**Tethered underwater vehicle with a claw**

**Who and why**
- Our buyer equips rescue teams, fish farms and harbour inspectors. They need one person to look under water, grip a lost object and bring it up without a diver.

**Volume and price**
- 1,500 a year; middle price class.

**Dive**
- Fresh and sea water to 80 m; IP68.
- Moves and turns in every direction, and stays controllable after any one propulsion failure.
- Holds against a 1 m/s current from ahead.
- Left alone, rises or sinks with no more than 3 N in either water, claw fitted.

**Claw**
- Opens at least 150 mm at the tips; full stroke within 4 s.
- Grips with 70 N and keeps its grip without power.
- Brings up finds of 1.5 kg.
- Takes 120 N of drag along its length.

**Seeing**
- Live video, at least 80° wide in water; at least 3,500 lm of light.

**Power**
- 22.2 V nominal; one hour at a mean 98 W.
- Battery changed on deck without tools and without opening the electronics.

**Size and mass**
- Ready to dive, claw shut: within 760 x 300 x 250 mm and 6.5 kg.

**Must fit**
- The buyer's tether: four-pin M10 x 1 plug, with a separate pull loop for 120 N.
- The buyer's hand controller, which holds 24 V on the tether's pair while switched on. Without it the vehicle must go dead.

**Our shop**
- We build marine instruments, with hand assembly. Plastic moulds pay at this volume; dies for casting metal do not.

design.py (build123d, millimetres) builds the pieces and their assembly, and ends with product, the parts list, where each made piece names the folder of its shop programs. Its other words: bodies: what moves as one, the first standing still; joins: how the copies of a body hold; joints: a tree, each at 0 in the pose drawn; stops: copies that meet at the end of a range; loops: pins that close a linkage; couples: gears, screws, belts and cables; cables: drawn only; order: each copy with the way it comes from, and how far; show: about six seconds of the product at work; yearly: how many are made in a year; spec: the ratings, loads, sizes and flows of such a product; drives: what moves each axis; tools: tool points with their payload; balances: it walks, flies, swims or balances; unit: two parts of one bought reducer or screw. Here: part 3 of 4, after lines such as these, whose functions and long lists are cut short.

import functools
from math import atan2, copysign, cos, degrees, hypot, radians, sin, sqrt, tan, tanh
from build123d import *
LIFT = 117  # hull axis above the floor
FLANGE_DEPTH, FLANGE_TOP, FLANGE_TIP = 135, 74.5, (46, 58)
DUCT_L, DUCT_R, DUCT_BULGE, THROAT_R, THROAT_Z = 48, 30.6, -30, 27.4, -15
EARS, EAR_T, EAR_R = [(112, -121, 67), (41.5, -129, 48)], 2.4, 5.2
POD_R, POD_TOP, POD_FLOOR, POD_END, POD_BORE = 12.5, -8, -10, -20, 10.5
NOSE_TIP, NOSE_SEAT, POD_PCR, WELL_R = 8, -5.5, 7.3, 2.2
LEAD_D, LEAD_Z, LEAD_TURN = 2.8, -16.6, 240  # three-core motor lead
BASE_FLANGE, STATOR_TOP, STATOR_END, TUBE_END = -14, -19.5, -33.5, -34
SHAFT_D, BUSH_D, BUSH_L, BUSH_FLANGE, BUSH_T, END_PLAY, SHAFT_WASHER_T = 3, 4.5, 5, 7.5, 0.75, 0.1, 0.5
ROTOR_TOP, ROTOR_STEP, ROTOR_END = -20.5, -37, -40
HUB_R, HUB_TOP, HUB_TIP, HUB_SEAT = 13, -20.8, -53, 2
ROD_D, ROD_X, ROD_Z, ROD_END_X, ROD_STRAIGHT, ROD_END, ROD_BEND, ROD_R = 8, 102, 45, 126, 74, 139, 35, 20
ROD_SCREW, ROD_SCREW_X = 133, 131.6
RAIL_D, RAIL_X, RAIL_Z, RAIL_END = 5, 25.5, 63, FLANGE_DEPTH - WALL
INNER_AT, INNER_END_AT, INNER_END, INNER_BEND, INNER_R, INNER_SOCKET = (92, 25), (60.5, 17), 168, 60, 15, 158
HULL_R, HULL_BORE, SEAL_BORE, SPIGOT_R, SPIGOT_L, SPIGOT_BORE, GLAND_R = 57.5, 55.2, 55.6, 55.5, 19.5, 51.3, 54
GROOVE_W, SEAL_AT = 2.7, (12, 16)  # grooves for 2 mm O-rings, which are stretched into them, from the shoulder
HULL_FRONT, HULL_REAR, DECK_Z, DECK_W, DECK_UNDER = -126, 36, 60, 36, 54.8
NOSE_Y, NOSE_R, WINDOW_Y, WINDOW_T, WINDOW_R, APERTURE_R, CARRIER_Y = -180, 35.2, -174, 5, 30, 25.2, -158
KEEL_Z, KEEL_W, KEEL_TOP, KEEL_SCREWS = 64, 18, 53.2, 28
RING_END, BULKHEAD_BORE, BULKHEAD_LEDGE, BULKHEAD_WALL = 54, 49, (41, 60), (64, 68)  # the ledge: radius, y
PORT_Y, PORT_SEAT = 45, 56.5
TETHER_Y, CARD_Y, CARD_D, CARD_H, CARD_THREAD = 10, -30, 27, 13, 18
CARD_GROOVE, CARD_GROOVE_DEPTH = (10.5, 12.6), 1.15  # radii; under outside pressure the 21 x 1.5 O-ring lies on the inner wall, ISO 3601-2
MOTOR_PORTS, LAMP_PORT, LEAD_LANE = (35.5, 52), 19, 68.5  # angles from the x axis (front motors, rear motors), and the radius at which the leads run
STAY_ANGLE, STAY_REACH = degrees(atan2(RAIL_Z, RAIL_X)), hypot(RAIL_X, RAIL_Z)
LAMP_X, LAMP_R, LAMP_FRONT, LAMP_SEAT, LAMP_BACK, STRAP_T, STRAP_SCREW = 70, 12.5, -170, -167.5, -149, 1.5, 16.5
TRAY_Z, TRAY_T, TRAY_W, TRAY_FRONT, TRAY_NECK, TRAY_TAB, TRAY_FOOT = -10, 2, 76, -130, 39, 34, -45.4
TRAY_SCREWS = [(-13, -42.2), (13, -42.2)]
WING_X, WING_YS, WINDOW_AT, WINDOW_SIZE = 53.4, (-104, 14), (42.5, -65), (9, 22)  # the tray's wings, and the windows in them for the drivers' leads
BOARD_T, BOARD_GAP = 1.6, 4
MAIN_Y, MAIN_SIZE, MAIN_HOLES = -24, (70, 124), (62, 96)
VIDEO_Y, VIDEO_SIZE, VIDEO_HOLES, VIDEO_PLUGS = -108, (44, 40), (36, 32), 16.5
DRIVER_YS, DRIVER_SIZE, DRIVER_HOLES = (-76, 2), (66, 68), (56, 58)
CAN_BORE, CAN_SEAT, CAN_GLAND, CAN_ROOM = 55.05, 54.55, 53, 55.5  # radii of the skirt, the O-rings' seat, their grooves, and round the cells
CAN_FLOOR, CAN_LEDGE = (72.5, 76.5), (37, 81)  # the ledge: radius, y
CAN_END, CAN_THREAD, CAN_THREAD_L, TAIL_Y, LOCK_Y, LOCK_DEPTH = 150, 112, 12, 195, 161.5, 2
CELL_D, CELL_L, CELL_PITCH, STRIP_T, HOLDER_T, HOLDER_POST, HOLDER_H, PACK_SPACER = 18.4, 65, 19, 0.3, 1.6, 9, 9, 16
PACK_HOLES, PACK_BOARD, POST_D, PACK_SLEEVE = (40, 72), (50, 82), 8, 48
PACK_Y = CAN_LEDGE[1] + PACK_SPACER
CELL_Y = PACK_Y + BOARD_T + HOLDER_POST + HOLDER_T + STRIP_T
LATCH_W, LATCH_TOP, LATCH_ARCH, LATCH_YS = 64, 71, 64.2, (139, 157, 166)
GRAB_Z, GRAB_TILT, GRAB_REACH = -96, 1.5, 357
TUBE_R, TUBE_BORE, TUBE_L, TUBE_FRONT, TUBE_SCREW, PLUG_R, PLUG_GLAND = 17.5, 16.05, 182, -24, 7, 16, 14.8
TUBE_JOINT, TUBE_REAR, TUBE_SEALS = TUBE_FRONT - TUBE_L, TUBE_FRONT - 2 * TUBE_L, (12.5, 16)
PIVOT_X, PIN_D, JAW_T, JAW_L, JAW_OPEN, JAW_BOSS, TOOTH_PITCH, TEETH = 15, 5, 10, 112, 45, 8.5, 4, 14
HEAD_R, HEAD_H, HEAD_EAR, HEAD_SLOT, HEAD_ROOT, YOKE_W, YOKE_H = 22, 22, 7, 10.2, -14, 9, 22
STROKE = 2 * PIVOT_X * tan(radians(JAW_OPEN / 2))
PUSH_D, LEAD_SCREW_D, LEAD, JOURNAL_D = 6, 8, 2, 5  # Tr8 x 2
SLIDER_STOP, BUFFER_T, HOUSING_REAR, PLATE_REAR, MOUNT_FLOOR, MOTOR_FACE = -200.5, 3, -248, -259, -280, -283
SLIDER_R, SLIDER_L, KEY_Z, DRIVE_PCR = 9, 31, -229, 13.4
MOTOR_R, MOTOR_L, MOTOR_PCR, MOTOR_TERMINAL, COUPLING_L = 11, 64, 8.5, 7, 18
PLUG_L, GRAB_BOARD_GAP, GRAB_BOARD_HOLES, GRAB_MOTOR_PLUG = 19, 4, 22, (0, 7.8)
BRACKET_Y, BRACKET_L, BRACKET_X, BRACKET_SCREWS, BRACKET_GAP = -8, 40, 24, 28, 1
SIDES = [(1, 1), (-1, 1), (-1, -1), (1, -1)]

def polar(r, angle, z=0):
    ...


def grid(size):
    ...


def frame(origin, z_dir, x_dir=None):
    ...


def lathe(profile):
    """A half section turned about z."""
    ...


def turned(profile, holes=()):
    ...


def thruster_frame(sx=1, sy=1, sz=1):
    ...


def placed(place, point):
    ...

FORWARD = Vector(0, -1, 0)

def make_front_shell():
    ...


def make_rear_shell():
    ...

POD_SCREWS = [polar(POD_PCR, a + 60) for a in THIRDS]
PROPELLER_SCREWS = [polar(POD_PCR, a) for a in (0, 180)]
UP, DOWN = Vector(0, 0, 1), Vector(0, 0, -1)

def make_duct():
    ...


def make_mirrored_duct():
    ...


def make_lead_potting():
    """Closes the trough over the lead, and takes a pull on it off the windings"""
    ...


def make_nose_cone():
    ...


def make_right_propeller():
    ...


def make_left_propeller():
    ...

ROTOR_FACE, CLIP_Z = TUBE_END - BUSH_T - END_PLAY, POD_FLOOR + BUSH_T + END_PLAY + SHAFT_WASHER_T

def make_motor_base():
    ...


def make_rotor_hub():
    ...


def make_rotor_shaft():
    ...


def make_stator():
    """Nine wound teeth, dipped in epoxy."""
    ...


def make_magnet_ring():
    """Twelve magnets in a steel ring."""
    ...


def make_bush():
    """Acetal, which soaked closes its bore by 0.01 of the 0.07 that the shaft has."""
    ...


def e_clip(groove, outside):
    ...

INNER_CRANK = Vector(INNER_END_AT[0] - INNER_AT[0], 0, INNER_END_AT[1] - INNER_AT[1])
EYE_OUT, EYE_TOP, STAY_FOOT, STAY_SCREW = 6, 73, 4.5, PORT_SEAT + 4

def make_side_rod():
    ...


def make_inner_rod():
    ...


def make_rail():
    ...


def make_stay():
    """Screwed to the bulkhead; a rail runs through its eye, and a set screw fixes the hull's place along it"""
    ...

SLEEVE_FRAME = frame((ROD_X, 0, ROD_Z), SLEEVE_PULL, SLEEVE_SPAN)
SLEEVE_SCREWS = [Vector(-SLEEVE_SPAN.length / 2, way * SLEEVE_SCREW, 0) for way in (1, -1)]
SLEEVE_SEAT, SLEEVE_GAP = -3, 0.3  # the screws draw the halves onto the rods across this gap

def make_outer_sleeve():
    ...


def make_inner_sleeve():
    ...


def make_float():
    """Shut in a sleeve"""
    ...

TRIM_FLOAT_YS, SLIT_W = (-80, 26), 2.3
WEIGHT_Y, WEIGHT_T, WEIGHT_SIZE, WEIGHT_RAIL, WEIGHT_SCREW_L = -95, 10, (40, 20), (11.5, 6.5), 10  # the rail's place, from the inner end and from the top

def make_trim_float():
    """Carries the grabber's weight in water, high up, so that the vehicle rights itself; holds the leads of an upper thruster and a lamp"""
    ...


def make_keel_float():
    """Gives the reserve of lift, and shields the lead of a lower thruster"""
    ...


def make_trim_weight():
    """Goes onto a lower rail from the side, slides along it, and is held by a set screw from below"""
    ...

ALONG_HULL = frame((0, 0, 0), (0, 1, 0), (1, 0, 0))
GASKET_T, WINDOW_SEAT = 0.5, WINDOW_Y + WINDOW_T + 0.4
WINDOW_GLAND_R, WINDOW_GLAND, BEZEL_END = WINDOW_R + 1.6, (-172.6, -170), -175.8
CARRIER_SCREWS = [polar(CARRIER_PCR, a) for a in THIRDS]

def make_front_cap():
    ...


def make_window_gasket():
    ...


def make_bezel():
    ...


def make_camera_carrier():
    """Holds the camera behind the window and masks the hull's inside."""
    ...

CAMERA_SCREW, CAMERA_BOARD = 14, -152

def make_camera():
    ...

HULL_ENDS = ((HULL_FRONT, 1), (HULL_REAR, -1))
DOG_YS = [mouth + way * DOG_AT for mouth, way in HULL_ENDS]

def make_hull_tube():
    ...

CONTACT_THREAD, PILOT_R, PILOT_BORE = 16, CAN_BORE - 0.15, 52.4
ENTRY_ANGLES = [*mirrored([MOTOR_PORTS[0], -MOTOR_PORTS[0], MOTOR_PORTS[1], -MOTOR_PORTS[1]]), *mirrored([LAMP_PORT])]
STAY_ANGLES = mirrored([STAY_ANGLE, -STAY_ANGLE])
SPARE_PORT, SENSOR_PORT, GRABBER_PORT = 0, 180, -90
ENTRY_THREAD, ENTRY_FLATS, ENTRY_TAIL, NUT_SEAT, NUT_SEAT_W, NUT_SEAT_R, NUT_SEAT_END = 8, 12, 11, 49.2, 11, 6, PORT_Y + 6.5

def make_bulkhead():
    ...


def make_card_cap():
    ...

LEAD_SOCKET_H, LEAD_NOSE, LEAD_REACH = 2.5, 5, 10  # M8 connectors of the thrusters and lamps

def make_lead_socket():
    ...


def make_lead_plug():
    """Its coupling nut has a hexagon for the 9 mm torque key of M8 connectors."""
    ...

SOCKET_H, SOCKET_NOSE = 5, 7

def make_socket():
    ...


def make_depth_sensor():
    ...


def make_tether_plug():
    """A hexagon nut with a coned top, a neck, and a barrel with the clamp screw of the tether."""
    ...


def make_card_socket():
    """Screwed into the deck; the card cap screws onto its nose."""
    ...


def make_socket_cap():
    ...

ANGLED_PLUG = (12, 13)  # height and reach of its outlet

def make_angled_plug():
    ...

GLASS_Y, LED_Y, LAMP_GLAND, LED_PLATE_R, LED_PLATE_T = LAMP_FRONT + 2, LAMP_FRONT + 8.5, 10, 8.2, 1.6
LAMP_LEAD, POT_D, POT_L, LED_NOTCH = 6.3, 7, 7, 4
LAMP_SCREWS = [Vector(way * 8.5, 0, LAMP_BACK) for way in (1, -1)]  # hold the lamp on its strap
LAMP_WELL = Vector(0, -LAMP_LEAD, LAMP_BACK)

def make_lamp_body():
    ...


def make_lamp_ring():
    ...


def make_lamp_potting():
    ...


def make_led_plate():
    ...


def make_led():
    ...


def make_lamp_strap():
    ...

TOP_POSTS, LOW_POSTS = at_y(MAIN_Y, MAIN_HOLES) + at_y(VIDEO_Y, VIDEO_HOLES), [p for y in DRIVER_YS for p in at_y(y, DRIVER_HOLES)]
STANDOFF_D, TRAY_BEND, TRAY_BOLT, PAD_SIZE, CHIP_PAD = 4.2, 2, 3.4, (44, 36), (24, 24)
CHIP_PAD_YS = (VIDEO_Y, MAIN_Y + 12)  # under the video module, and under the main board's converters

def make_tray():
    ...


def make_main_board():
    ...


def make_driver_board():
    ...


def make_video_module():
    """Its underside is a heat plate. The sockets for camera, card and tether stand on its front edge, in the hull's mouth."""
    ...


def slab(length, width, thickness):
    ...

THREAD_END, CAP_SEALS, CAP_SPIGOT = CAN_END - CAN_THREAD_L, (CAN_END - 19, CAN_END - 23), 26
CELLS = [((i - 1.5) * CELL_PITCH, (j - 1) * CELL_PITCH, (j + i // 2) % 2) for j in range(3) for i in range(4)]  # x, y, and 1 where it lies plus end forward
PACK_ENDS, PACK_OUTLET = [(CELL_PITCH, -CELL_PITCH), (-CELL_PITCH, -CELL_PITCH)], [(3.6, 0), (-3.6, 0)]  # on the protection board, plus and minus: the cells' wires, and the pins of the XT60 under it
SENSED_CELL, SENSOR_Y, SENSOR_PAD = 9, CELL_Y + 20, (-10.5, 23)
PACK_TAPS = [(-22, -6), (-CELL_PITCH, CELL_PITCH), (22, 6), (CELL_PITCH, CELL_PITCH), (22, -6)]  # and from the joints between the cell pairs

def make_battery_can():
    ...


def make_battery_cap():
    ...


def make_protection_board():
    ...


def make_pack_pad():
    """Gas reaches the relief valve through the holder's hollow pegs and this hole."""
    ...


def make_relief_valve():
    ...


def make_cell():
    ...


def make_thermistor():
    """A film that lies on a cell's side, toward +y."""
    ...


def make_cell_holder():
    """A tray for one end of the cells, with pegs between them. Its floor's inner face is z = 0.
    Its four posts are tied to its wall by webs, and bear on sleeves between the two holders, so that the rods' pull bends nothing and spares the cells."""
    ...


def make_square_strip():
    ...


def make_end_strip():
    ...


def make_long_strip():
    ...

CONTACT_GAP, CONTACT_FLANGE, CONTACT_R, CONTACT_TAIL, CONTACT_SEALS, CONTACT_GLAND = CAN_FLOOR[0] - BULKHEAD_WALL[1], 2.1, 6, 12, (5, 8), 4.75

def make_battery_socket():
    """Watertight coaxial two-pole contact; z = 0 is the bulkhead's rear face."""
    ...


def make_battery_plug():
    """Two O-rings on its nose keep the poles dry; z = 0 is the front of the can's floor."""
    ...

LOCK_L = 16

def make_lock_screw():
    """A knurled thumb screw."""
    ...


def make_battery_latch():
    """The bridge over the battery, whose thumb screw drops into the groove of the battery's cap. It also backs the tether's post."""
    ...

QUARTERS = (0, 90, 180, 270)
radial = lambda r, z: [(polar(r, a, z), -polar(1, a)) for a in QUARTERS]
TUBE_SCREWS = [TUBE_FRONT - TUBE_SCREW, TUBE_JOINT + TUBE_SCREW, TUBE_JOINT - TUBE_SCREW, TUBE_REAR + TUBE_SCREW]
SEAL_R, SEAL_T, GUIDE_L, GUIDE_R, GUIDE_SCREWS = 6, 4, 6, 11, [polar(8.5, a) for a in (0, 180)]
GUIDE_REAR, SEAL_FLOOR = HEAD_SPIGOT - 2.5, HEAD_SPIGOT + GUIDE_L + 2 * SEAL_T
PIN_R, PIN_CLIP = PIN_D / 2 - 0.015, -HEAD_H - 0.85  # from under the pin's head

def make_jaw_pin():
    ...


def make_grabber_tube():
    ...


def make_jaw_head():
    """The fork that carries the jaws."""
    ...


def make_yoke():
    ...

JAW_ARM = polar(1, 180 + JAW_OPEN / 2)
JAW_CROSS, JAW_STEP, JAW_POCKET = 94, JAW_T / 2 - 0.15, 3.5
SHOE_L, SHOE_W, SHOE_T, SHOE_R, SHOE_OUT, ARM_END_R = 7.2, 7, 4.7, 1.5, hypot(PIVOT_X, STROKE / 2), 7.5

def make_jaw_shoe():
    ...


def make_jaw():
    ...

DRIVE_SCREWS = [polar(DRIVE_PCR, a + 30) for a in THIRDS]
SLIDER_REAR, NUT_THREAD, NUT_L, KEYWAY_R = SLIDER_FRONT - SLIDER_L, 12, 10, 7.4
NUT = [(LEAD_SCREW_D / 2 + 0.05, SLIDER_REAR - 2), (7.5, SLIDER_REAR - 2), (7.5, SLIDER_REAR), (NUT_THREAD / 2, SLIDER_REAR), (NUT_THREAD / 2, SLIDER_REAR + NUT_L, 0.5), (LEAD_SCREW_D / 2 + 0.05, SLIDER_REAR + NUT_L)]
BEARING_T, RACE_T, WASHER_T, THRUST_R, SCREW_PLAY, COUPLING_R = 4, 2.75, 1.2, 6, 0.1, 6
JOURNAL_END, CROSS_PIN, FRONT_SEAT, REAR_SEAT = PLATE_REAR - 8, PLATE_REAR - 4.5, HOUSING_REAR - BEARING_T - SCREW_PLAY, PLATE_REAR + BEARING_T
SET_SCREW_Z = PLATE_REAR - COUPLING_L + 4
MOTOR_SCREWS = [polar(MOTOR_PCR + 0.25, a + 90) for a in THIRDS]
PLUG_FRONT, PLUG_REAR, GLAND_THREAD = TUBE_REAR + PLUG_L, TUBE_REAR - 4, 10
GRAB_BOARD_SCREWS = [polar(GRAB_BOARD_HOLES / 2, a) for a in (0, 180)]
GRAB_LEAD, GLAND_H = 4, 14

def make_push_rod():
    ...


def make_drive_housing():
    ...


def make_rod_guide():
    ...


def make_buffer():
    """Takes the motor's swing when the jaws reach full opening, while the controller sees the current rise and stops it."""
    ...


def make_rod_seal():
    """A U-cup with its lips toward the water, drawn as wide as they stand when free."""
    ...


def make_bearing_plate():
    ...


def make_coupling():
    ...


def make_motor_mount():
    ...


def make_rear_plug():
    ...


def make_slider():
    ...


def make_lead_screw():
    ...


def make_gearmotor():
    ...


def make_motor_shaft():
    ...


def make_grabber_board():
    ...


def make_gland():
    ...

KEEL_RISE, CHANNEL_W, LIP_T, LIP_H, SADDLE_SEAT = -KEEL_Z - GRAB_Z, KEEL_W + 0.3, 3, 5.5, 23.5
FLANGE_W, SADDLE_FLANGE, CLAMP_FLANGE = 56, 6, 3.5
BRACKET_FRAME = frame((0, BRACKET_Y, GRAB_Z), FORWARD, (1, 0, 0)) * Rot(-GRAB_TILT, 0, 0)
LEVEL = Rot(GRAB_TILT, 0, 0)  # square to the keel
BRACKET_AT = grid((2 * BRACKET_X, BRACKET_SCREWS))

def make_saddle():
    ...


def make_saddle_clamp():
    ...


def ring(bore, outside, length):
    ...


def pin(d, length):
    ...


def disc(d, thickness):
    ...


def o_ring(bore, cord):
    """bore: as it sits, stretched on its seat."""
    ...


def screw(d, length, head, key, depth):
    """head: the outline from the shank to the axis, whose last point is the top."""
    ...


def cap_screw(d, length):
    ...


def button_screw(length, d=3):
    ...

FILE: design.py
def sunk_screw(length):
    return screw(2.5, length, [(1.25, -1.25), (2.35, -0.15), (2.35, 0), (0, 0)], 1.5, 1.1)


def set_screw(d, length):
    return screw(d, length, [(d / 2, 0), (0, 0)], d / 2, min(d * 0.5, length - 1))


def tapping_screw(d, length):
    r, high = d * 0.95, d * 0.83
    with BuildPart() as part:
        add(lathe([(0, -length), (d / 10, -length), (d / 2, d * 0.8 - length), (d / 2, 0), (r, 0), (r, high * 0.55), (r * 0.65, high), (0, high)]))
        with Locations((0, 0, high)), PolarLocations(0, 2, 0, 180):
            Box(d, d / 5, d * 0.9, mode=Mode.SUBTRACT)
    return part.part


def nut(d, across, high):
    with BuildPart() as part:
        with BuildSketch():
            RegularPolygon(across / 2, 6, major_radius=False)
            Circle(d / 2, mode=Mode.SUBTRACT)
        extrude(amount=high)
    return part.part


def threaded_rod(d, length):
    return turned([(0, 0), (d / 2, 0, 0.3), (d / 2, -length, 0.3), (0, -length)])


# ---------------------------------------------------------------- places

V = Pos(0, 0, LIFT)
HULL = V * ALONG_HULL
BRACKET = V * BRACKET_FRAME
GRABBER = BRACKET * Pos(0, 0, GRAB_REACH)
FLIP, ABOUT = Rot(180, 0, 0), Rot(0, 0, 180)
SHELLS = [V, V * ABOUT]
CORNERS = [(sx, sy, sz) for sy in (1, -1) for sx, sz in SIDES]  # sy = 1: front
THRUSTERS = [V * thruster_frame(*c) for c in CORNERS]
PLAIN = [k for k, (sx, sy, sz) in enumerate(CORNERS) if sx * sy * sz > 0]
MIRRORED = [k for k in range(len(CORNERS)) if k not in PLAIN]
FRAME_SIDES = [V, V * ABOUT, V * Rot(0, 180, 0), V * FLIP]  # from the upper port side to the others, in the order of SIDES
FLANKS = [V * frame((0, sum(TRIM_FLOAT_YS) / 2, 0), FORWARD * way, (way, 0, 0)) for way in (1, -1)]
WEIGHTS = [V * frame((way * RAIL_X, WEIGHT_Y, -RAIL_Z - 0.1), FORWARD * way, (way, 0, 0)) for way in (1, -1)]
LAMPS = [V * Pos(way * LAMP_X, 0, 0) * ALONG_HULL for way in (1, -1)]
PACK_ROD_L = 113
HOLDER_YS = (CELL_Y - STRIP_T, CELL_Y + CELL_L + STRIP_T)
PACK_END = HOLDER_YS[1] + HOLDER_T + HOLDER_POST
PIN_Z = -STROKE / 2


def on_port(angle, r=PORT_SEAT):
    out = Vector(cos(radians(angle)), 0, sin(radians(angle)))
    return V * frame(out * r + Vector(0, PORT_Y, 0), out, (0, 1, 0))


def along(z, at=(0, 0, 0)):
    return Pos(Vector(at) + UP * z)


TETHER, SPARE, GRAB_PORT = V * Pos(0, TETHER_Y, DECK_Z), on_port(SPARE_PORT), on_port(GRABBER_PORT)
GLAND = GRABBER * along(PLUG_REAR) * FLIP
STAYS = [on_port(a, 0) * Rot(0, 0, turn) for a, turn in zip(STAY_ANGLES, (0, 180, 180, 0))]
ENTRIES = [on_port(a) for a in ENTRY_ANGLES]
ENTRY_TURNS = [0 if abs(a) in (MOTOR_PORTS[1], 180 - MOTOR_PORTS[1], 180 + MOTOR_PORTS[1]) else 180 for a in ENTRY_ANGLES]  # the rear thrusters' plugs look aft
CARD, CONTACTS, VALVE = V * Pos(0, CARD_Y, DECK_Z), [HULL * along(BULKHEAD_WALL[1]), HULL * along(CAN_FLOOR[0]) * FLIP], HULL * along(TAIL_Y)
TOP_BOARDS, LOW_BOARDS = TRAY_Z + BOARD_GAP, TRAY_Z - TRAY_T - BOARD_GAP
DRIVERS = [V * Pos(0, y, LOW_BOARDS) * Rot(0, 180, 0) for y in DRIVER_YS]
JAWS = [GRABBER * Rot(0, 0, turn) * frame((PIVOT_X, 0, 0), (0, -1, 0), (1, 0, 0)) for turn in (0, 180)]
SHOES = [place * Pos(JAW_ARM * SHOE_OUT + UP * (JAW_STEP - JAW_T) / 2) * Rot(0, 0, JAW_OPEN / 2) for place in JAWS]
PINS = [GRABBER * frame((x, HEAD_H / 2, z), (0, 1, 0), (0, 0, -1)) for x, z in ((PIVOT_X, 0), (-PIVOT_X, 0), (0, PIN_Z))]  # the two pivots, and the yoke
SQUARE_STRIPS = [(way * CELL_PITCH, row * CELL_PITCH / 2, y) for row, y in ((1, HOLDER_YS[0]), (-1, CELL_Y + CELL_L)) for way in (1, -1)]

if __name__ == "__main__":
    duct, mirrored_duct, propeller, mirrored_propeller, nose = make_duct(), make_mirrored_duct(), make_right_propeller(), make_left_propeller(), make_nose_cone()
    base, stator, magnets, rotor_hub, shaft, bush, clip = make_motor_base(), make_stator(), make_magnet_ring(), make_rotor_hub(), make_rotor_shaft(), make_bush(), e_clip(2.3, 6)
    side_rod, inner_rod, rail, stay, outer_sleeve, inner_sleeve = make_side_rod(), make_inner_rod(), make_rail(), make_stay(), make_outer_sleeve(), make_inner_sleeve()
    entry, socket, cell, holder, tube, jaw = make_lead_socket(), make_socket(), make_cell(), make_cell_holder(), make_grabber_tube(), make_jaw()
    lamp_body, lamp_ring, lamp_strap, lamp_glass, led_plate, led = make_lamp_body(), make_lamp_ring(), make_lamp_strap(), disc(18.4, 2), make_led_plate(), make_led()
    m2x8, m2x6, m2x10, m3x6, m3x8, m3x12, m3x30 = cap_screw(2, 8), cap_screw(2, 6), cap_screw(2, 10), button_screw(6), button_screw(8), button_screw(12), cap_screw(3, 30)
    tapping, small_tapping, sunk, drive_screw, clamp_screw = tapping_screw(2.9, 9.5), tapping_screw(2.2, 6.5), sunk_screw(5), cap_screw(2.5, 40), cap_screw(3, 8)
    m5x14, grub, jaw_pin, pin_clip, rod_seal = cap_screw(5, 14), set_screw(3, 4), make_jaw_pin(), e_clip(3.2, 7), make_rod_seal()
    race, washer, potting = ring(JOURNAL_D + 0.2, 2 * THRUST_R, RACE_T), ring(JOURNAL_D, 2 * THRUST_R - 0.2, WASHER_T), make_lamp_potting()
    hull_seal, entry_seal, port_seal, plug_seal, lamp_seal = o_ring(2 * GLAND_R, 2), o_ring(8, 1), o_ring(10, 1.5), o_ring(29.5, 1.5), o_ring(18, 1)
    cap_seal, flange_seal, contact_seal = o_ring(2 * CAN_GLAND, 2), o_ring(CONTACT_THREAD, 1.5), o_ring(2 * CONTACT_GLAND, 1.5)
    pack_rod, pack_nut, pack_spacer, board_spacer = threaded_rod(3, PACK_ROD_L), nut(3, 5.5, 2.4), ring(3.2, POST_D, PACK_SPACER), ring(2.2, 4, GRAB_BOARD_GAP)
    post, driver, gap_pad, chip_pad = ring(3, STANDOFF_D, TRAY_T + BOARD_GAP), make_driver_board(), slab(*PAD_SIZE, BOARD_GAP + 1), slab(*CHIP_PAD, BOARD_GAP + 1)
    lead_plug, deck_dog, keel_dog, m3_washer, trim_float = make_lead_plug(), button_screw(6, 4), button_screw(10, 4), ring(3.2, 7, SHAFT_WASHER_T), make_trim_float()
    square_strip, end_strip, foam_float, keel_float, weight, weight_screw = make_square_strip(), make_end_strip(), make_float(), make_keel_float(), make_trim_weight(), set_screw(5, WEIGHT_SCREW_L)
    lead_potting, socket_nut, pack_sleeve, shoe = make_lead_potting(), nut(ENTRY_THREAD, 10, 2), ring(3.2, POST_D, PACK_SLEEVE), make_jaw_shoe()
    assembly = Compound(children=[
        SHELLS[0] * make_front_shell(),  # Front shell-1
        SHELLS[1] * make_rear_shell(),  # Rear shell-1
        *[THRUSTERS[k] * duct for k in PLAIN],  # Duct
        *[THRUSTERS[k] * mirrored_duct for k in MIRRORED],  # Mirrored duct
        *[THRUSTERS[k] * propeller for k in PLAIN],  # Right propeller
        *[THRUSTERS[k] * mirrored_propeller for k in MIRRORED],  # Left propeller
        *[t * nose for t in THRUSTERS],  # Nose cone
        *[t * Rot(0, 0, 0 if k in PLAIN else -2 * LEAD_TURN) * lead_potting for k, t in enumerate(THRUSTERS)],  # Lead potting
        *[t * base for t in THRUSTERS],  # Motor base
        *[t * stator for t in THRUSTERS],  # Stator
        *[t * magnets for t in THRUSTERS],  # Magnet ring
        *[t * rotor_hub for t in THRUSTERS],  # Rotor hub
        *[t * shaft for t in THRUSTERS],  # Rotor shaft
        *[t * place * bush for t in THRUSTERS for place in (along(POD_FLOOR), along(TUBE_END) * FLIP)],  # Shaft bush
        *[t * along(CLIP_Z - SHAFT_WASHER_T) * m3_washer for t in THRUSTERS],  # Shaft washer
        *[t * along(CLIP_Z + 0.02) * clip for t in THRUSTERS],  # Shaft clip
        *[t * along(NOSE_SEAT, p) * m2x8 for t in THRUSTERS for p in POD_SCREWS],  # Pod screw
        *[t * along(ROTOR_END - HUB_SEAT, p) * FLIP * m2x6 for t in THRUSTERS for p in PROPELLER_SCREWS],  # Propeller screw
        *[V * frame((x * sx, (y + EAR_T) * sy, z * sz), (0, sy, 0)) * tapping for sx, sy, sz in CORNERS for x, y, z in EARS],  # Duct screw
        *[s * Pos(ROD_X, 0, ROD_Z) * side_rod for s in FRAME_SIDES],  # Side rod
        *[s * Plane((INNER_AT[0], 0, INNER_AT[1]), INNER_CRANK, INNER_CRANK.cross(Vector(0, 1, 0))).location * inner_rod for s in FRAME_SIDES],  # Inner rod
        *[V * Pos(sx * RAIL_X, 0, sz * RAIL_Z) * ALONG_HULL * rail for sx, sz in SIDES],  # Rail
        *[s * SLEEVE_FRAME * outer_sleeve for s in FRAME_SIDES],  # Outer sleeve
        *[s * SLEEVE_FRAME * inner_sleeve for s in FRAME_SIDES],  # Inner sleeve
        *[s * frame((ROD_X, 0, ROD_Z), FORWARD, (1, 0, 0)) * foam_float for s in FRAME_SIDES],  # Float
        *[place * trim_float for place in FLANKS],  # Trim float
        *[place * keel_float for place in FLANKS],  # Keel float
        *[place * weight for place in WEIGHTS],  # Trim weight
        *[place * frame((0, 0.1 - RAIL_D / 2 - WEIGHT_SCREW_L, 0), (0, -1, 0)) * weight_screw for place in WEIGHTS],  # Weight screw
        *[s * SLEEVE_FRAME * along(SLEEVE_SEAT, p) * FLIP * tapping for s in FRAME_SIDES for p in SLEEVE_SCREWS],  # Sleeve screw
        *[V * frame((sx * ROD_SCREW_X, -sy * ROD_SCREW, sz * ROD_Z), (sx, 0, 0)) * m3x8 for sx, sy, sz in CORNERS],  # Rod screw

        *[V * frame((sx * RAIL_X, -FLANGE_DEPTH if sy > 0 else LATCH_YS[0], sz * RAIL_Z), (0, -sy, 0)) * m3x12 for sx, sy, sz in CORNERS if sy > 0 or sz < 0],  # Rail screw
        V * make_battery_latch(),  # Battery latch-1
        *[V * frame((way * RAIL_X, LATCH_YS[1], RAIL_Z), (0, 1, 0)) * m3x30 for way in (1, -1)],  # Latch screw
        V * Pos(0, LOCK_Y, HULL_R - LOCK_DEPTH + LOCK_L) * make_lock_screw(),  # Lock screw-1
        *[s * stay for s in STAYS],  # Stay
        *[s * along(STAY_SCREW) * clamp_screw for s in STAYS],  # Stay screw
        *[s * frame((0, RAIL_D / 2 + 4, STAY_REACH), (0, 1, 0)) * grub for s in STAYS],  # Set screw
        HULL * make_front_cap(),  # Front cap-1
        HULL * along(WINDOW_Y) * disc(2 * WINDOW_R, WINDOW_T),  # Window-1
        HULL * along(WINDOW_SEAT - GASKET_T) * make_window_gasket(),  # Window gasket-1
        HULL * along(sum(WINDOW_GLAND) / 2) * o_ring(2 * WINDOW_R, 2),  # Window seal-1
        HULL * make_bezel(),  # Bezel-1
        HULL * make_camera_carrier(),  # Camera carrier-1
        HULL * make_camera(),  # Camera-1
        *[HULL * Pos(way * CAMERA_SCREW, 0, CAMERA_BOARD + BOARD_T) * small_tapping for way in (1, -1)],  # Camera screw
        *[HULL * along(CARRIER_Y + 2, p) * m3x8 for p in CARRIER_SCREWS],  # Carrier screw
        HULL * make_hull_tube(),  # Hull tube-1
        HULL * make_bulkhead(),  # Bulkhead-1
        *[HULL * along(y + way * z) * hull_seal for y, way in HULL_ENDS for z in SEAL_AT],  # Hull seal
        *[V * Pos(0, y, DECK_Z) * deck_dog for y in DOG_YS],  # Deck screw
        *[V * Pos(0, y, -KEEL_Z) * FLIP * keel_dog for y in DOG_YS],  # Keel screw
        CARD * make_card_socket(),  # Card socket-1
        *[place * entry for place in ENTRIES],  # Lead socket
        *[place * along(0.39) * entry_seal for place in ENTRIES],  # Entry seal
        *[place * along(NUT_SEAT - PORT_SEAT) * FLIP * socket_nut for place in ENTRIES],  # Socket nut
        *[place * along(LEAD_SOCKET_H) * Rot(0, 0, turn) * lead_plug for place, turn in zip(ENTRIES, ENTRY_TURNS)],  # Lead plug
        *[place * socket for place in (TETHER, SPARE, GRAB_PORT)],  # Socket
        on_port(SENSOR_PORT) * make_depth_sensor(),  # Depth sensor-1
        *[place * along(0.58) * port_seal for place in (TETHER, SPARE, GRAB_PORT, on_port(SENSOR_PORT), GLAND, VALVE)],  # Port seal
        TETHER * along(SOCKET_H) * make_tether_plug(),  # Tether plug-1
        SPARE * along(SOCKET_H) * make_socket_cap(),  # Socket cap-1
        GRAB_PORT * along(SOCKET_H) * make_angled_plug(),  # Grabber plug-1
        CARD * make_card_cap(),  # Card cap-1
        CARD * along(-CARD_GROOVE_DEPTH / 2) * o_ring(2 * CARD_GROOVE[0], 1.5),  # Card seal-1
        *[place * lamp_body for place in LAMPS],  # Lamp body
        *[place * lamp_ring for place in LAMPS],  # Lamp ring
        *[place * along(GLASS_Y) * lamp_glass for place in LAMPS],  # Lamp glass
        *[place * along(GLASS_Y + 1) * lamp_seal for place in LAMPS],  # Lamp seal
        *[place * along(LED_Y) * FLIP * led_plate for place in LAMPS],  # LED plate
        *[place * along(LED_Y - LED_PLATE_T) * FLIP * led for place in LAMPS],  # LED
        *[place * Pos(LAMP_WELL) * potting for place in LAMPS],  # Lamp potting
        *[place * along(LAMP_BACK) * lamp_strap for place in LAMPS],  # Lamp strap
        *[place * Pos(way * STRAP_SCREW, 0, LAMP_BACK + STRAP_T) * tapping for place in LAMPS for way in (1, -1)],  # Lamp screw
        *[place * along(STRAP_T, p) * m2x6 for place in LAMPS for p in LAMP_SCREWS],  # Strap screw
        V * make_tray(),  # Tray-1
        *[V * frame((x, BULKHEAD_LEDGE[1] - TRAY_T, z), FORWARD) * m3x6 for x, z in TRAY_SCREWS],  # Tray screw
        *[V * Pos(x, y, TRAY_Z - TRAY_T) * post for x, y in TOP_POSTS],  # Upper standoff
        *[V * Pos(x, y, TRAY_Z) * FLIP * post for x, y in LOW_POSTS],  # Lower standoff
        V * Pos(0, MAIN_Y, TOP_BOARDS) * make_main_board(),  # Main board-1
        V * Pos(0, VIDEO_Y, TOP_BOARDS) * make_video_module(),  # Video module-1
        *[place * driver for place in DRIVERS],  # Driver board
        *[place * along(-BOARD_GAP - 0.5) * gap_pad for place in DRIVERS],  # Thermal pad
        *[V * Pos(0, y, TRAY_Z - 0.5) * chip_pad for y in CHIP_PAD_YS],  # Small thermal pad
        *[V * Pos(x, y, TOP_BOARDS + BOARD_T) * m3x6 for x, y in TOP_POSTS],  # Board screw
        *[V * Pos(x, y, LOW_BOARDS - BOARD_T) * FLIP * m3x6 for x, y in LOW_POSTS],  # Board screw
        CONTACTS[0] * make_battery_socket(),  # Battery socket-1
        CONTACTS[1] * make_battery_plug(),  # Battery plug-1
        *[place * along(0.58) * flange_seal for place in CONTACTS],  # Flange seal
        *[CONTACTS[1] * along(z) * contact_seal for z in CONTACT_SEALS],  # Contact seal
        HULL * make_battery_can(),  # Battery can-1
        HULL * make_battery_cap(),  # Battery cap-1
        *[HULL * along(y) * cap_seal for y in CAP_SEALS],  # Cap seal
        VALVE * make_relief_valve(),  # Relief valve-1
        HULL * along(PACK_Y) * make_protection_board(),  # Protection board-1
        *[HULL * place * holder for place in (along(HOLDER_YS[0]), along(HOLDER_YS[1]) * FLIP)],  # Cell holder
        *[HULL * Pos(x, y, CELL_Y + CELL_L * turn) * Rot(180 * turn, 0, 0) * cell for x, y, turn in CELLS],  # Cell
        HULL * Pos(*CELLS[SENSED_CELL - 1][:2], SENSOR_Y) * make_thermistor(),  # Thermistor-1
        *[HULL * Pos(place) * square_strip for place in SQUARE_STRIPS],  # Square strip
        *[HULL * Pos(way * CELL_PITCH, -CELL_PITCH, HOLDER_YS[0]) * end_strip for way in (1, -1)],  # End strip
        HULL * Pos(0, CELL_PITCH, CELL_Y + CELL_L) * make_long_strip(),  # Long strip-1
        *[HULL * Pos(x, y, CAN_LEDGE[1] - 4.8 + PACK_ROD_L) * pack_rod for x, y in grid(PACK_HOLES)],  # Pack rod
        *[HULL * Pos(x, y, CAN_LEDGE[1]) * pack_spacer for x, y in grid(PACK_HOLES)],  # Pack spacer
        *[HULL * Pos(x, y, CELL_Y + (CELL_L - PACK_SLEEVE) / 2) * pack_sleeve for x, y in grid(PACK_HOLES)],  # Pack sleeve
        *[HULL * Pos(x, y, PACK_END) * m3_washer for x, y in grid(PACK_HOLES)],  # Pack washer
        *[HULL * Pos(x, y, PACK_END + SHAFT_WASHER_T) * pack_nut for x, y in grid(PACK_HOLES)],  # Pack nut
        HULL * along(HOLDER_YS[1] + HOLDER_T) * make_pack_pad(),  # Pack pad-1
        BRACKET * make_saddle(),  # Saddle-1
        BRACKET * make_saddle_clamp(),  # Saddle clamp-1
        *[BRACKET * frame((x, -BRACKET_GAP / 2 - CLAMP_FLANGE, z), (0, -1, 0)) * clamp_screw for x, z in BRACKET_AT],  # Clamp screw
        *[BRACKET * LEVEL * frame((0, SADDLE_SEAT, way * KEEL_SCREWS / 2), (0, -1, 0)) * m5x14 for way in (1, -1)],  # Saddle screw
        *[GRABBER * along(z) * tube for z in (TUBE_JOINT, TUBE_REAR)],  # Grabber tube
        *[GRABBER * frame(at, -way) * sunk for z in TUBE_SCREWS for at, way in radial(TUBE_R, z)],  # Tube screw
        GRABBER * make_jaw_head(),  # Jaw head-1
        *[place * jaw for place in JAWS],  # Jaw
        *[place * shoe for place in SHOES],  # Jaw shoe
        *[place * jaw_pin for place in PINS],  # Jaw pin
        *[place * along(PIN_CLIP + 0.02) * pin_clip for place in PINS],  # Pin clip
        GRABBER * along(PIN_Z) * make_yoke(),  # Yoke-1
        GRABBER * make_push_rod(),  # Push rod-1
        GRABBER * make_drive_housing(),  # Drive housing-1
        GRABBER * make_rod_guide(),  # Rod guide-1
        *[GRABBER * along(GUIDE_REAR, p) * FLIP * m2x6 for p in GUIDE_SCREWS],  # Guide screw
        *[GRABBER * along(SEAL_FLOOR - k * SEAL_T) * rod_seal for k in (1, 2)],  # Rod seal
        *[GRABBER * along(z + way * s) * plug_seal for z, way in ((TUBE_FRONT, -1), (TUBE_JOINT, 1), (TUBE_JOINT, -1), (TUBE_REAR, 1)) for s in TUBE_SEALS],  # Plug seal
        GRABBER * along(SLIDER_STOP) * make_buffer(),  # Buffer-1
        GRABBER * make_slider(),  # Slider-1
        GRABBER * frame((0, KEYWAY_R + 0.2, KEY_Z), (0, 1, 0)) * pin(3, 8),  # Key pin-1
        GRABBER * turned(NUT),  # Lead nut-1
        GRABBER * make_lead_screw(),  # Lead screw-1
        GRABBER * make_bearing_plate(),  # Bearing plate-1
        *[GRABBER * along(z) * race for z in (FRONT_SEAT, REAR_SEAT - RACE_T)],  # Thrust race
        *[GRABBER * along(z) * washer for z in (HOUSING_REAR - WASHER_T, PLATE_REAR)],  # Thrust washer
        GRABBER * make_coupling(),  # Coupling-1
        GRABBER * frame((0, -5, CROSS_PIN), (0, 1, 0)) * pin(2, 10),  # Cross pin-1
        GRABBER * frame((5.5, 0, SET_SCREW_Z), (1, 0, 0)) * grub,  # Set screw-5
        GRABBER * make_motor_mount(),  # Motor mount-1
        GRABBER * make_gearmotor(),  # Gearmotor-1
        GRABBER * make_motor_shaft(),  # Gearmotor shaft-1
        *[GRABBER * along(MOUNT_FLOOR, p) * m2x6 for p in MOTOR_SCREWS],  # Motor screw
        *[GRABBER * along(MOTOR_FACE, p) * FLIP * drive_screw for p in DRIVE_SCREWS],  # Drive screw
        GRABBER * make_rear_plug(),  # Rear plug-1
        GRABBER * along(PLUG_FRONT + GRAB_BOARD_GAP) * make_grabber_board(),  # Grabber board-1
        *[GRABBER * along(PLUG_FRONT, p) * board_spacer for p in GRAB_BOARD_SCREWS],  # Board spacer
        *[GRABBER * along(PLUG_FRONT + GRAB_BOARD_GAP + BOARD_T, p) * m2x10 for p in GRAB_BOARD_SCREWS],  # Grabber board screw
        GLAND * make_gland(),  # Grabber gland-1
    ])


# ---------------------------------------------------------------- wiring
# Supply: the battery's 22.2 V (25.2 V full, 25 A fuse) passes its protection board, which wakes when it is plugged into the vehicle or its charger, and the coaxial contact to the main switch on the main board.
# The switch is closed only while the hand controller holds 24 V on the tether's pair: its power button is the stop button, and it, or a parted tether, cuts all of these:
#   22.2 V, 2 x 9 A peak: the two driver boards, four sensorless three-phase drivers each, 2.2 A peak for each thruster, over the eight motor leads;
#           the controller writes each driver's motor data and reads its speed and stall flags over I2C, in the boards' signal leads
#   12 V, 2 x 1.42 A: the lamps, from constant-current drivers that the controller dims without flicker, and that are dark without it; the third core of a lamp's lead reads its thermistor, and the lamp is dimmed to keep its plate under 50 C
#   22.2 V, 1 A peak: the grabber's socket, its lead, the bridge on the grabber board and the gearmotor; the main board measures this current, which tells grip and end of travel; also the spare socket;
#           every signal that leaves the hull passes a series resistor and a clamp, and bears the battery's voltage
#   5 V, 1.5 A: video module, tether modem and camera (ribbon); 3.3 V, 0.1 A: controller, inertial sensor and depth sensor
# There are no brakes or encoders. The controller also stops the thrusters on the pilot's lock command, on loss of link and on low voltage.
# Every lead outside the hull ends in a keyed watertight plug, which is fitted once the lead is threaded. The sockets come with tails whose contacts snap into their housings once they are fixed.
# Each lead is drawn as one cable with all its cores, and ends on its socket

X, Y, Z = Vector(1, 0, 0), Vector(0, 1, 0), Vector(0, 0, 1)
MOTOR_PLUGS, DRIVER_POWER, DRIVER_SIGNAL = grid((54, 26)), (0, 27), (0, -28)  # on a driver board
MAIN_PLUGS = {"battery": (0, 50), "front power": (-28, -36), "rear power": (28, -36), "front signal": (-2.5, -57), "rear signal": (20, -57), "video": (-23, -57),
              "depth": (-30, -5), "spare": (30, -5), "grabber": (-20, 38), "port lamp": (30, 15), "starboard lamp": (-30, 15)}
PLUG_H, POWER_PLUG_H, POLES = 9, 20, ("red rubber", "black rubber")  # mated heights of the signal and motor plugs, and of the XT30 and XT60, through which their leads run straight


def lead(d, *stations, finish="black rubber"):
    """A cable through points of the vehicle; a point may come with its direction."""
    points = [Vector(s[0]) if len(s) == 2 else Vector(s) for s in ((tuple(s) if isinstance(s, Vector) else s) for s in stations)]
    ways = [Vector(s[1]) if not isinstance(s, Vector) and len(s) == 2 else points[min(k + 1, len(points) - 1)] - points[max(k - 1, 0)] for k, s in enumerate(stations)]
    return {"d": d, "finish": finish, "through": [["vehicle", numbers(p + Z * LIFT), numbers(w.normalized())] for p, w in zip(points, ways)]}


def numbers(v):
    return [round(c, 4) for c in v]


def signed(stations, sx, sy=1, sz=1):
    flip = lambda v: Vector(Vector(v).X * sx, Vector(v).Y * sy, Vector(v).Z * sz)
    return [(flip(s[0]), flip(s[1])) if not isinstance(s, Vector) and len(s) == 2 else flip(s) for s in stations]


def round_hull(r, angle, y):
    return Vector(r * cos(radians(angle)), y, r * sin(radians(angle)))


FITTING_TAIL = PORT_SEAT - 8
SLIT_START = TRIM_FLOAT_YS[0] - 1


def into_plug(angle, way):
    """The end of a lead that comes along the hull, aft (way = 1) or forward, to its plug."""
    return (round_hull(LEAD_LANE, angle, PORT_Y - way * LEAD_REACH), Y * way)


def from_socket(angle):
    return (round_hull(PORT_SEAT - ENTRY_TAIL, angle, PORT_Y), -round_hull(1, angle, 0))


def motor_leads(sx, sy, sz):
    """From the stator to its plug, and from the socket to the driver."""
    out = lambda r: placed(thruster_frame(), polar(r, LEAD_TURN, LEAD_Z))
    way, angle = out(1) - out(0), MOTOR_PORTS[sy < 0]
    start = signed([(out(6.2), way), (out(DUCT_R + 2), way)], 1, sy)
    run = [((56, -100, 55), (0, 1, -1)), (round_hull(LEAD_LANE, angle, SLIT_START), Y)] if sy > 0 else [(50, 90, 62)]
    x, y = MOTOR_PLUGS[0]
    y, low = DRIVER_YS[sy < 0] - sy * sz * y, LOW_BOARDS - BOARD_T - PLUG_H
    inside = {(1, 1): [((27, 51, 8), -Z), ((22, 53, -18), -Z), ((14, 38, -35), -Y), ((15, -30, -38.5), -Y), ((18, -58, -37), -Y)], (1, -1): [((29.5, 32, -22), -Y), ((35, 14, -29), -Y), ((33, -30, -31), -Y)],
              (-1, 1): [((22, 45, 14), -Z), ((26, 41, -20), -Z)], (-1, -1): [((21, 34, -29), -Y), ((21, 15, -33), -Y)]}[sy, sz]
    return [lead(LEAD_D, *signed([*start, *run, into_plug(angle, sy)], sx, 1, sz)),
            lead(LEAD_D, *signed([from_socket(angle)], sx, 1, sz), *signed([*inside, ((x, y + 9, low - 9), -Y), ((x, y, low), Z)], sx))]


def on_main(name, height=PLUG_H):
    x, y = MAIN_PLUGS[name]
    return Vector(x, MAIN_Y + y, TOP_BOARDS + BOARD_T + height)


def into_main(name, way, height=PLUG_H):
    """The last bend of a lead that comes level, along way, and turns down into its socket."""
    return [(on_main(name, height) - way * 9 + Z * 9, way), (on_main(name, height), -Z)]


def on_video(x, edge=-1):
    """The end of a lead in a socket on the video module's front (edge = -1) or rear edge."""
    return ((x, VIDEO_Y + edge * VIDEO_PLUGS, TOP_BOARDS + BOARD_T + 3), -Z)


def lamp_leads(sx):
    """Three cores from the LED's plate, through its notch, into the lead; this to its plug; and from the socket to the main board."""
    face = LED_Y - LED_PLATE_T
    cores = [lead(0.8, *signed([((LAMP_X + x, LED_Y, LAMP_LEAD), -Y), ((LAMP_X + x, face, LAMP_LEAD), -Y), ((LAMP_X + 2 * x, face - 1.6, LAMP_LEAD - 1.5), -Z), ((LAMP_X + 3.5 * x, face, 3.2), Y)], sx)) for x in (-0.9, 0, 0.9)]
    run = [((LAMP_X, LED_Y, LAMP_LEAD), Y), ((LAMP_X, LAMP_BACK + 4, LAMP_LEAD), Y), ((61, -122, 4), Y), ((58.5, -101, 13), (0, 2, 1)), (round_hull(LEAD_LANE, LAMP_PORT, SLIT_START), Y)]
    return [*cores, lead(LEAD_D, *signed([*run, into_plug(LAMP_PORT, 1)], sx)),
            lead(LEAD_D, *signed([from_socket(LAMP_PORT), ((33, 35, 13), -Y)], sx), *into_main("port lamp" if sx > 0 else "starboard lamp", -Y))]


def driver_leads(k):
    """Power and signals from the main board, through a window of the tray, to a driver board."""
    side, end, face = (-1, 1)[k], ("front", "rear")[k], LOW_BOARDS - BOARD_T
    x, top, y, low = side * (WINDOW_AT[0] + 1.5), on_main(f"{end} power", POWER_PLUG_H), DRIVER_YS[k] + DRIVER_POWER[1], face - POWER_PLUG_H
    power = lead(2.6, (on_main(f"{end} power"), Z), (top, Z), (((top.X + x) / 2, top.Y, top.Z + 8), X * side), ((x, top.Y, top.Z), -Z), ((x, top.Y, -18), -Z), (side * 22, 0.7 * top.Y + 0.3 * y, low - 3),
                 ((side * 8, y, low - 8), -X * side), ((0, y, low), Z), ((0, y, face - PLUG_H), Z), finish="red rubber")
    x, top, y, low, window = side * (WINDOW_AT[0] - 1), on_main(f"{end} signal"), DRIVER_YS[k] + DRIVER_SIGNAL[1], face - PLUG_H, WINDOW_AT[1] - 6
    signal = lead(2, (top, Z), (top + Vector(side * 10, 3, 10), X * side), ((x, window, 2), -Z), ((x, window, -20), -Z), (side * 26, (window + y) / 2, low - 14),
                  ((side * 7, y, low - 7), -X * side), ((0, y, low), Z))
    return [power, signal]


def grabber_motor_lead(way, colour):
    """One turn of slack, so that it is plugged in before the rear plug enters the tube."""
    end, (x, y) = MOTOR_FACE - MOTOR_L - 3.5, GRAB_MOTOR_PLUG
    turn = [grab(*polar(12.5 + way, 90 * way + 60 * k, end - 2.5 - 0.5 * k)) for k in range(1, 6 if way > 0 else 9)]
    return lead(1, (grab(0, way * MOTOR_TERMINAL, end), Y), *turn, (grab(x + way, y, GRAB_BOARD_Z + BOARD_T + 5), Y), finish=colour)


def on_pack(at, y=PACK_Y + BOARD_T):
    return Vector(at[0], y, -at[1])


def pigtail(x, colour):
    """From the battery's plug to the XT60 that lies under the protection board. Its loop lets the pack stand outside the can's mouth."""
    way, tail, level = copysign(1, x), CAN_FLOOR[0] + 8, PACK_Y - 4.3
    loop = [(10, -7, X + Z), (24, -15, X), (34, -2, -Z), (19.6, 25, -Z), (11.6, 33, -X), (3.6, 25, Z), (3.6, 14, Z)]
    return lead(2.6, (on_pack((x, 0), tail), Y), *signed([(on_pack((u, v), level), w) for u, v, w in loop], way), finish=colour)


def rear_tap(at):
    """A sense wire from a strip at the pack's far end, along the cells to the protection board."""
    way, end = copysign(1, at[0]), HOLDER_YS[1]
    strip_at = lambda x, y: on_pack((way * x, copysign(CELL_PITCH, at[1])), y)
    return lead(1.2, (strip_at(CELL_PITCH, end), Y), (strip_at(25, end + 6), X * way), (strip_at(37, end + 6), X * way), (strip_at(43, end), -Y), (strip_at(43, CELL_Y), -Y),
                (on_pack((way * 32, 1.5 * at[1]), PACK_Y + 6.5), -X * way), (on_pack(at), -Y))


grab = lambda x, y, z: placed(V.inverse() * GRABBER, (x, y, z))
GRAB_PLUG_Z, GRAB_BOARD_Z = -PORT_SEAT - SOCKET_H - ANGLED_PLUG[0], PLUG_FRONT + GRAB_BOARD_GAP
cables = [
    *(cable for c in CORNERS for cable in motor_leads(*c)), *lamp_leads(1), *lamp_leads(-1), *driver_leads(0), *driver_leads(1),
    *(lead(2.6, ((x, BULKHEAD_WALL[1] - CONTACT_TAIL, 0), -Y), ((2 * x, 46, 12), Z), *((p + X * x, w) for p, w in (*into_main("battery", -Y, POWER_PLUG_H), (on_main("battery"), -Z))), finish=colour)
      for x, colour in zip((3.6, -3.6), POLES)),
    # The tether's and the card's leads lie forward along the tube, and are plugged in at its open mouth; the camera's ribbon has a loop that lets the nose stand 80 off.
    lead(2.5, ((0, TETHER_Y, DECK_Z - 8), -Z), ((-5, TETHER_Y - 10, 43), -Y), ((-14, CARD_Y, 43), -Y), ((-12, -100, 40), -Y), on_video(-11)),
    lead(0.5, ((0, CARD_Y, DECK_Z - 6), -Z), ((4, CARD_Y - 12, 45), -Y), ((10, -100, 40), -Y), on_video(10), finish="orange plastic"),
    lead(0.5, ((0, CAMERA_BOARD + BOARD_T + 3, -9), Y), ((0, -139, 2), Z), ((0, -137, 28), Z), ((0, -123, 42), Y), ((0, -110, 28), -Z), on_video(0), finish="orange plastic"),
    lead(2, ((-FITTING_TAIL, PORT_Y, 0), X), ((-41, 37, 3), -Y), ((-39, 0, 12), -Y), *into_main("depth", -Y)),
    lead(2, ((FITTING_TAIL, PORT_Y, 0), -X), ((41, 37, 3), -Y), ((39, 0, 12), -Y), *into_main("spare", -Y)),
    lead(2, ((0, PORT_Y, -FITTING_TAIL), Z), ((-9, 44, -27), Z - X), ((-19, 42, -12), Z), ((-19, 42, 2), Z), *into_main("grabber", -Y)),
    lead(2, (on_main("video"), Z), (on_main("video") + Vector(7, -5, 7), X), on_video(-6, 1)),
    lead(GRAB_LEAD, ((0, PORT_Y + ANGLED_PLUG[1], GRAB_PLUG_Z), Y), ((0, 66, GRAB_PLUG_Z), Y), ((0, 79, GRAB_PLUG_Z - 13), -Z), ((0, 66, GRAB_PLUG_Z - 26), -Y),
         (grab(0, 0, PLUG_REAR - GLAND_H - 1), -Y), (grab(0, 0, GRAB_BOARD_Z), -Y)),
    *(grabber_motor_lead(way, colour) for way, colour in zip((1, -1), POLES)),
    *(lead(2.6, (on_pack(at, HOLDER_YS[0]), -Y), (on_pack(at), -Y), finish=colour) for at, colour in zip(PACK_ENDS, POLES)),
    *(pigtail(at[0], colour) for at, colour in zip(PACK_OUTLET, POLES)),
    *(lead(1.2, (on_pack(at, HOLDER_YS[0]), -Y), (on_pack(at), -Y)) for at in PACK_TAPS[1::2]),
    *(rear_tap(at) for at in PACK_TAPS[::2]),
    lead(1, *((on_pack((CELLS[SENSED_CELL - 1][0], out), y), -Y) for out, y in ((28.8, SENSOR_Y), (32, CELL_Y + 11), (32, CELL_Y - 1))), (on_pack(SENSOR_PAD), -Y)),
]


# ---------------------------------------------------------------- product

def made(name, material, finish, *threads):
    return name, {"folder": name.lower().replace(" ", "_"), "material": material, "finish": finish, **({"threads": list(threads)} if threads else {})}


def bought(name, what, finish=None, material=None, grams=None, threads=None):
    return name, {key: value for key, value in dict(bought=what, finish=finish, material=material, grams=grams, threads=threads).items() if value}


def thread(male, d, pitch, near, far, at=(0, 0, 0)):
    return {"male": male, "d": d, "pitch": pitch, "from": numbers(Vector(at) + Z * near), "to": numbers(Vector(at) + Z * far)}


def taps(holes):
    return [{"male": False, "d": h["tap"], "pitch": h["pitch"], "from": numbers(h["at"]), "to": numbers(h["at"] + h["along"] * h["tap_depth"])} for h in holes if "tap" in h]


def copies(name, first, last=None):
    return [f"{name}-{k}" for k in range(first, (last or first) + 1)]


def each(name, k, count):
    """The copies that belong to the unit k, which has count of them."""
    return copies(name, k * count + 1, (k + 1) * count)


def way_of(place, way=Z):
    return numbers(placed(place, way) - place.position)


def put(names, way=None, travel=30):
    return {"put": [names] if isinstance(names, str) else names, **({"from": numbers(way), "travel": travel} if way is not None else {})}


def group(name, *steps):
    return {"group": name, "steps": list(steps)}


ALU, STEEL, GREY, BLACK, YELLOW, ANODISED, SHINY = "aluminium 6061-T6", "stainless steel 316", "#b9bcc2 plastic", "#121214 plastic", "#e6d21e plastic", "#17181b anodised aluminium", "stainless steel"
THRUSTER_MOTOR = "frameless brushless outer-rotor motor 1810, 9 slots, 12 poles, 260 KV, potted for flooded running, 24 V 2.2 A"
GEARMOTOR = "planetary gear motor 22 mm, 24 V, 83:1, 135 rpm, 0.7 N m, 0.8 A"
LEAD_SCREW = "lead screw Tr8x2, stainless, with turned end and bronze nut M12x1"
LAMP_LED = "LED module 12 V 18 W 2000 lm 5300 K on a round aluminium plate with wire notches, with a 10k thermistor"
NAMES = [f"{'front' if sy > 0 else 'rear'} {'upper' if sz > 0 else 'lower'} {'port' if sx > 0 else 'starboard'} propeller" for sx, sy, sz in CORNERS]
handed = lambda k, plain, other: f"{plain}-{PLAIN.index(k) + 1}" if k in PLAIN else f"{other}-{MIRRORED.index(k) + 1}"
duct_of, propeller_of = lambda k: handed(k, "Duct", "Mirrored duct"), lambda k: handed(k, "Right propeller", "Left propeller")
EIGHT, FOUR, TWO = range(1, 9), range(1, 5), (1, 2)
AHEAD, ASTERN = FORWARD, -FORWARD
OUTWARD, ABOVE = Vector(way_of(GRABBER)), Vector(way_of(GRABBER, Y))  # along and across the grabber


def thruster_steps(k):
    """The lead is threaded out through the duct's wall first, and drawn on into its slot and trough as the duct goes over the motor."""
    n, out = k + 1, Vector(way_of(THRUSTERS[k]))
    return [group(f"rotor {n}", put(f"Rotor hub-{n}"), put(f"Rotor shaft-{n}", -out, 40), put(f"Magnet ring-{n}", out, 40)),
            group(f"thruster {n}", put(f"Motor base-{n}"), put(f"Shaft bush-{2 * n - 1}", out, 10), put(f"Stator-{n}", -out, 20), put(f"Shaft bush-{2 * n}", -out, 10), put(f"@rotor {n}", -out, 35),
                  put(f"Shaft washer-{n}", out, 10), put(f"Shaft clip-{n}", way_of(THRUSTERS[k], -X), 15), put(duct_of(k), out, 50), put(f"Nose cone-{n}", out, 20), put(each("Pod screw", k, 3), out, 25),
                  {"put": [f"Lead potting-{n}"], "in_place": "poured"}, put(propeller_of(k), -out, 40), put(each("Propeller screw", k, 2), -out, 20))]


def fit_thrusters(ks, way):
    return [step for k in ks for step in (put(f"@thruster {k + 1}", -Vector(way_of(THRUSTERS[k])), 75), put(each("Duct screw", k, 2), way, 15))]


def tube_screws(ring_number):
    return [put(f"Tube screw-{4 * ring_number + k + 1}", way_of(GRABBER, polar(1, a)), 10) for k, a in enumerate(QUARTERS)]


def side_group(k):
    n, pull = k + 1, Vector(way_of(FRAME_SIDES[k] * SLEEVE_FRAME))
    return group(f"side {n}", put(f"Side rod-{n}"), put(f"Float-{n}", way_of(FRAME_SIDES[k], X), 25), put(f"Inner sleeve-{n}", -pull, 35), put(f"Inner rod-{n}", pull, 40),
                 put(f"Outer sleeve-{n}", pull, 40), put(each("Sleeve screw", k, 2), -pull, 20))

# A strip is spot-welded to all these cells, 24 welds in all, but only its first weld is listed as a join
STRIP_CELLS = {"End strip-2": (1, 2), "End strip-1": (3, 4), "Square strip-4": (1, 2, 5, 6), "Square strip-3": (3, 4, 7, 8), "Square strip-2": (5, 6, 9, 10), "Square strip-1": (7, 8, 11, 12), "Long strip-1": (9, 10, 11, 12)}
PORT_FITTINGS = [*((f"Lead socket-{k + 1}", f"Entry seal-{k + 1}", place) for k, place in enumerate(ENTRIES)), ("Socket-2", "Port seal-2", SPARE), ("Socket-3", "Port seal-3", GRAB_PORT),
                 ("Depth sensor-1", "Port seal-4", on_port(SENSOR_PORT))]

order = [
    *(step for k in range(8) for step in thruster_steps(k)),
    *(group(f"lamp {n}", put(f"Lamp body-{n}"), put([f"LED plate-{n}", f"LED-{n}"], AHEAD, 12), put(f"Lamp glass-{n}", AHEAD, 10), put(f"Lamp seal-{n}", AHEAD, 10), put(f"Lamp ring-{n}", AHEAD, 10),
            {"put": [f"Lamp potting-{n}"], "in_place": "poured"}, put(f"Lamp strap-{n}", ASTERN, 10), put(each("Strap screw", n - 1, 2), ASTERN, 10)) for n in TWO),
    group("bow", put("Front shell-1"), put(["@lamp 1"], ASTERN, 70), put(["@lamp 2"], ASTERN, 70), put(copies("Lamp screw", 1, 4), ASTERN, 20), *fit_thrusters(range(4), ASTERN)),
    *(side_group(k) for k in range(4)),
    group("stern", put("Rear shell-1"), *fit_thrusters(range(4, 8), AHEAD)),
    group("camera", put("Camera carrier-1"), put("Camera-1", ASTERN, 25), put(copies("Camera screw", 1, 2), ASTERN, 12)),
    group("nose", put("Front cap-1"), put("Window gasket-1", AHEAD, 20), put("Window-1", AHEAD, 20), put("Window seal-1", AHEAD, 15), put("Bezel-1", AHEAD, 12), put("@camera", ASTERN, 60), put(copies("Carrier screw", 1, 3), ASTERN, 55),
          put(copies("Hull seal", 1, 2), ASTERN, 15)),
    group("tube", put("Hull tube-1"), put(["Port seal-1", "Card seal-1"], Z, 10), put(["Socket-1", "Card socket-1"], Z, 15)),
    group("tray", put("Tray-1"), put(copies("Upper standoff", 1, 8), -Z, 12), put(copies("Lower standoff", 1, 8), Z, 12), put(copies("Thermal pad", 1, 2), -Z, 15), put(copies("Small thermal pad", 1, 2), Z, 15),
          put(["Main board-1", "Video module-1"], Z, 20), put(copies("Driver board", 1, 2), -Z, 30), put(copies("Board screw", 1, 8), Z, 20), put(copies("Board screw", 9, 16), -Z, 20)),
    group("grabber drive", put("Bearing plate-1"), put(["Thrust race-1", "Thrust washer-1"], OUTWARD, 10), put("Lead screw-1", OUTWARD, 30), put(["Thrust race-2", "Thrust washer-2"], -OUTWARD, 20),
          put("Coupling-1", -OUTWARD, 15), put("Cross pin-1", ABOVE, 20)),
    group("grabber motor", put(["Gearmotor-1", "Gearmotor shaft-1"]), put("Motor mount-1", OUTWARD, 25), put(copies("Motor screw", 1, 3), OUTWARD, 35)),
    group("push rod", put("Slider-1"), put("Lead nut-1", -OUTWARD, 15), put("Push rod-1", OUTWARD, 12)),
    group("grabber tail", put("Rear plug-1"), put(copies("Plug seal", 7, 8), OUTWARD, 15), put("Port seal-5", -OUTWARD, 10), put("Grabber gland-1", -OUTWARD, 15), put(copies("Board spacer", 1, 2), OUTWARD, 10),
          put("Grabber board-1", OUTWARD, 10), put(copies("Grabber board screw", 1, 2), OUTWARD, 15)),
    *(group(f"jaw {n}", put(f"Jaw-{n}"), put(f"Jaw shoe-{n}", way_of(place), 12)) for n, place in zip(TWO, JAWS)),
    group("head", put("Jaw head-1"), put("Rod seal-1", -OUTWARD, 20), put("Rod seal-2", -OUTWARD, 20), put("Rod guide-1", -OUTWARD, 15), put(copies("Guide screw", 1, 2), -OUTWARD, 10),
          put(copies("Plug seal", 1, 2), -OUTWARD, 20), put("Yoke-1", OUTWARD, 40), put("@jaw 1", X, 50), put("@jaw 2", -X, 50), put(copies("Jaw pin", 1, 3), ABOVE, 30), put(copies("Pin clip", 1, 3), OUTWARD, 35)),
    group("housing", put("Drive housing-1"), put("Buffer-1", -OUTWARD, 55), put(copies("Plug seal", 3, 4), OUTWARD, 15), put(copies("Plug seal", 5, 6), -OUTWARD, 35)),
    group("grabber", put("@grabber drive"), put("@grabber motor", -OUTWARD, 30), put("Set screw-5", X, 20), put("@push rod", OUTWARD, 30), put("@housing", OUTWARD, 240), put("Key pin-1", ABOVE, 15),
          put(copies("Drive screw", 1, 3), -OUTWARD, 70), put("Grabber tube-2", -OUTWARD, 160), *tube_screws(2), put("@grabber tail", -OUTWARD, 35), *tube_screws(3), put("Grabber tube-1", OUTWARD, 200), *tube_screws(1),
          put("@head", OUTWARD, 35), *tube_screws(0)),  # the whole head is turned to screw its yoke onto the push rod
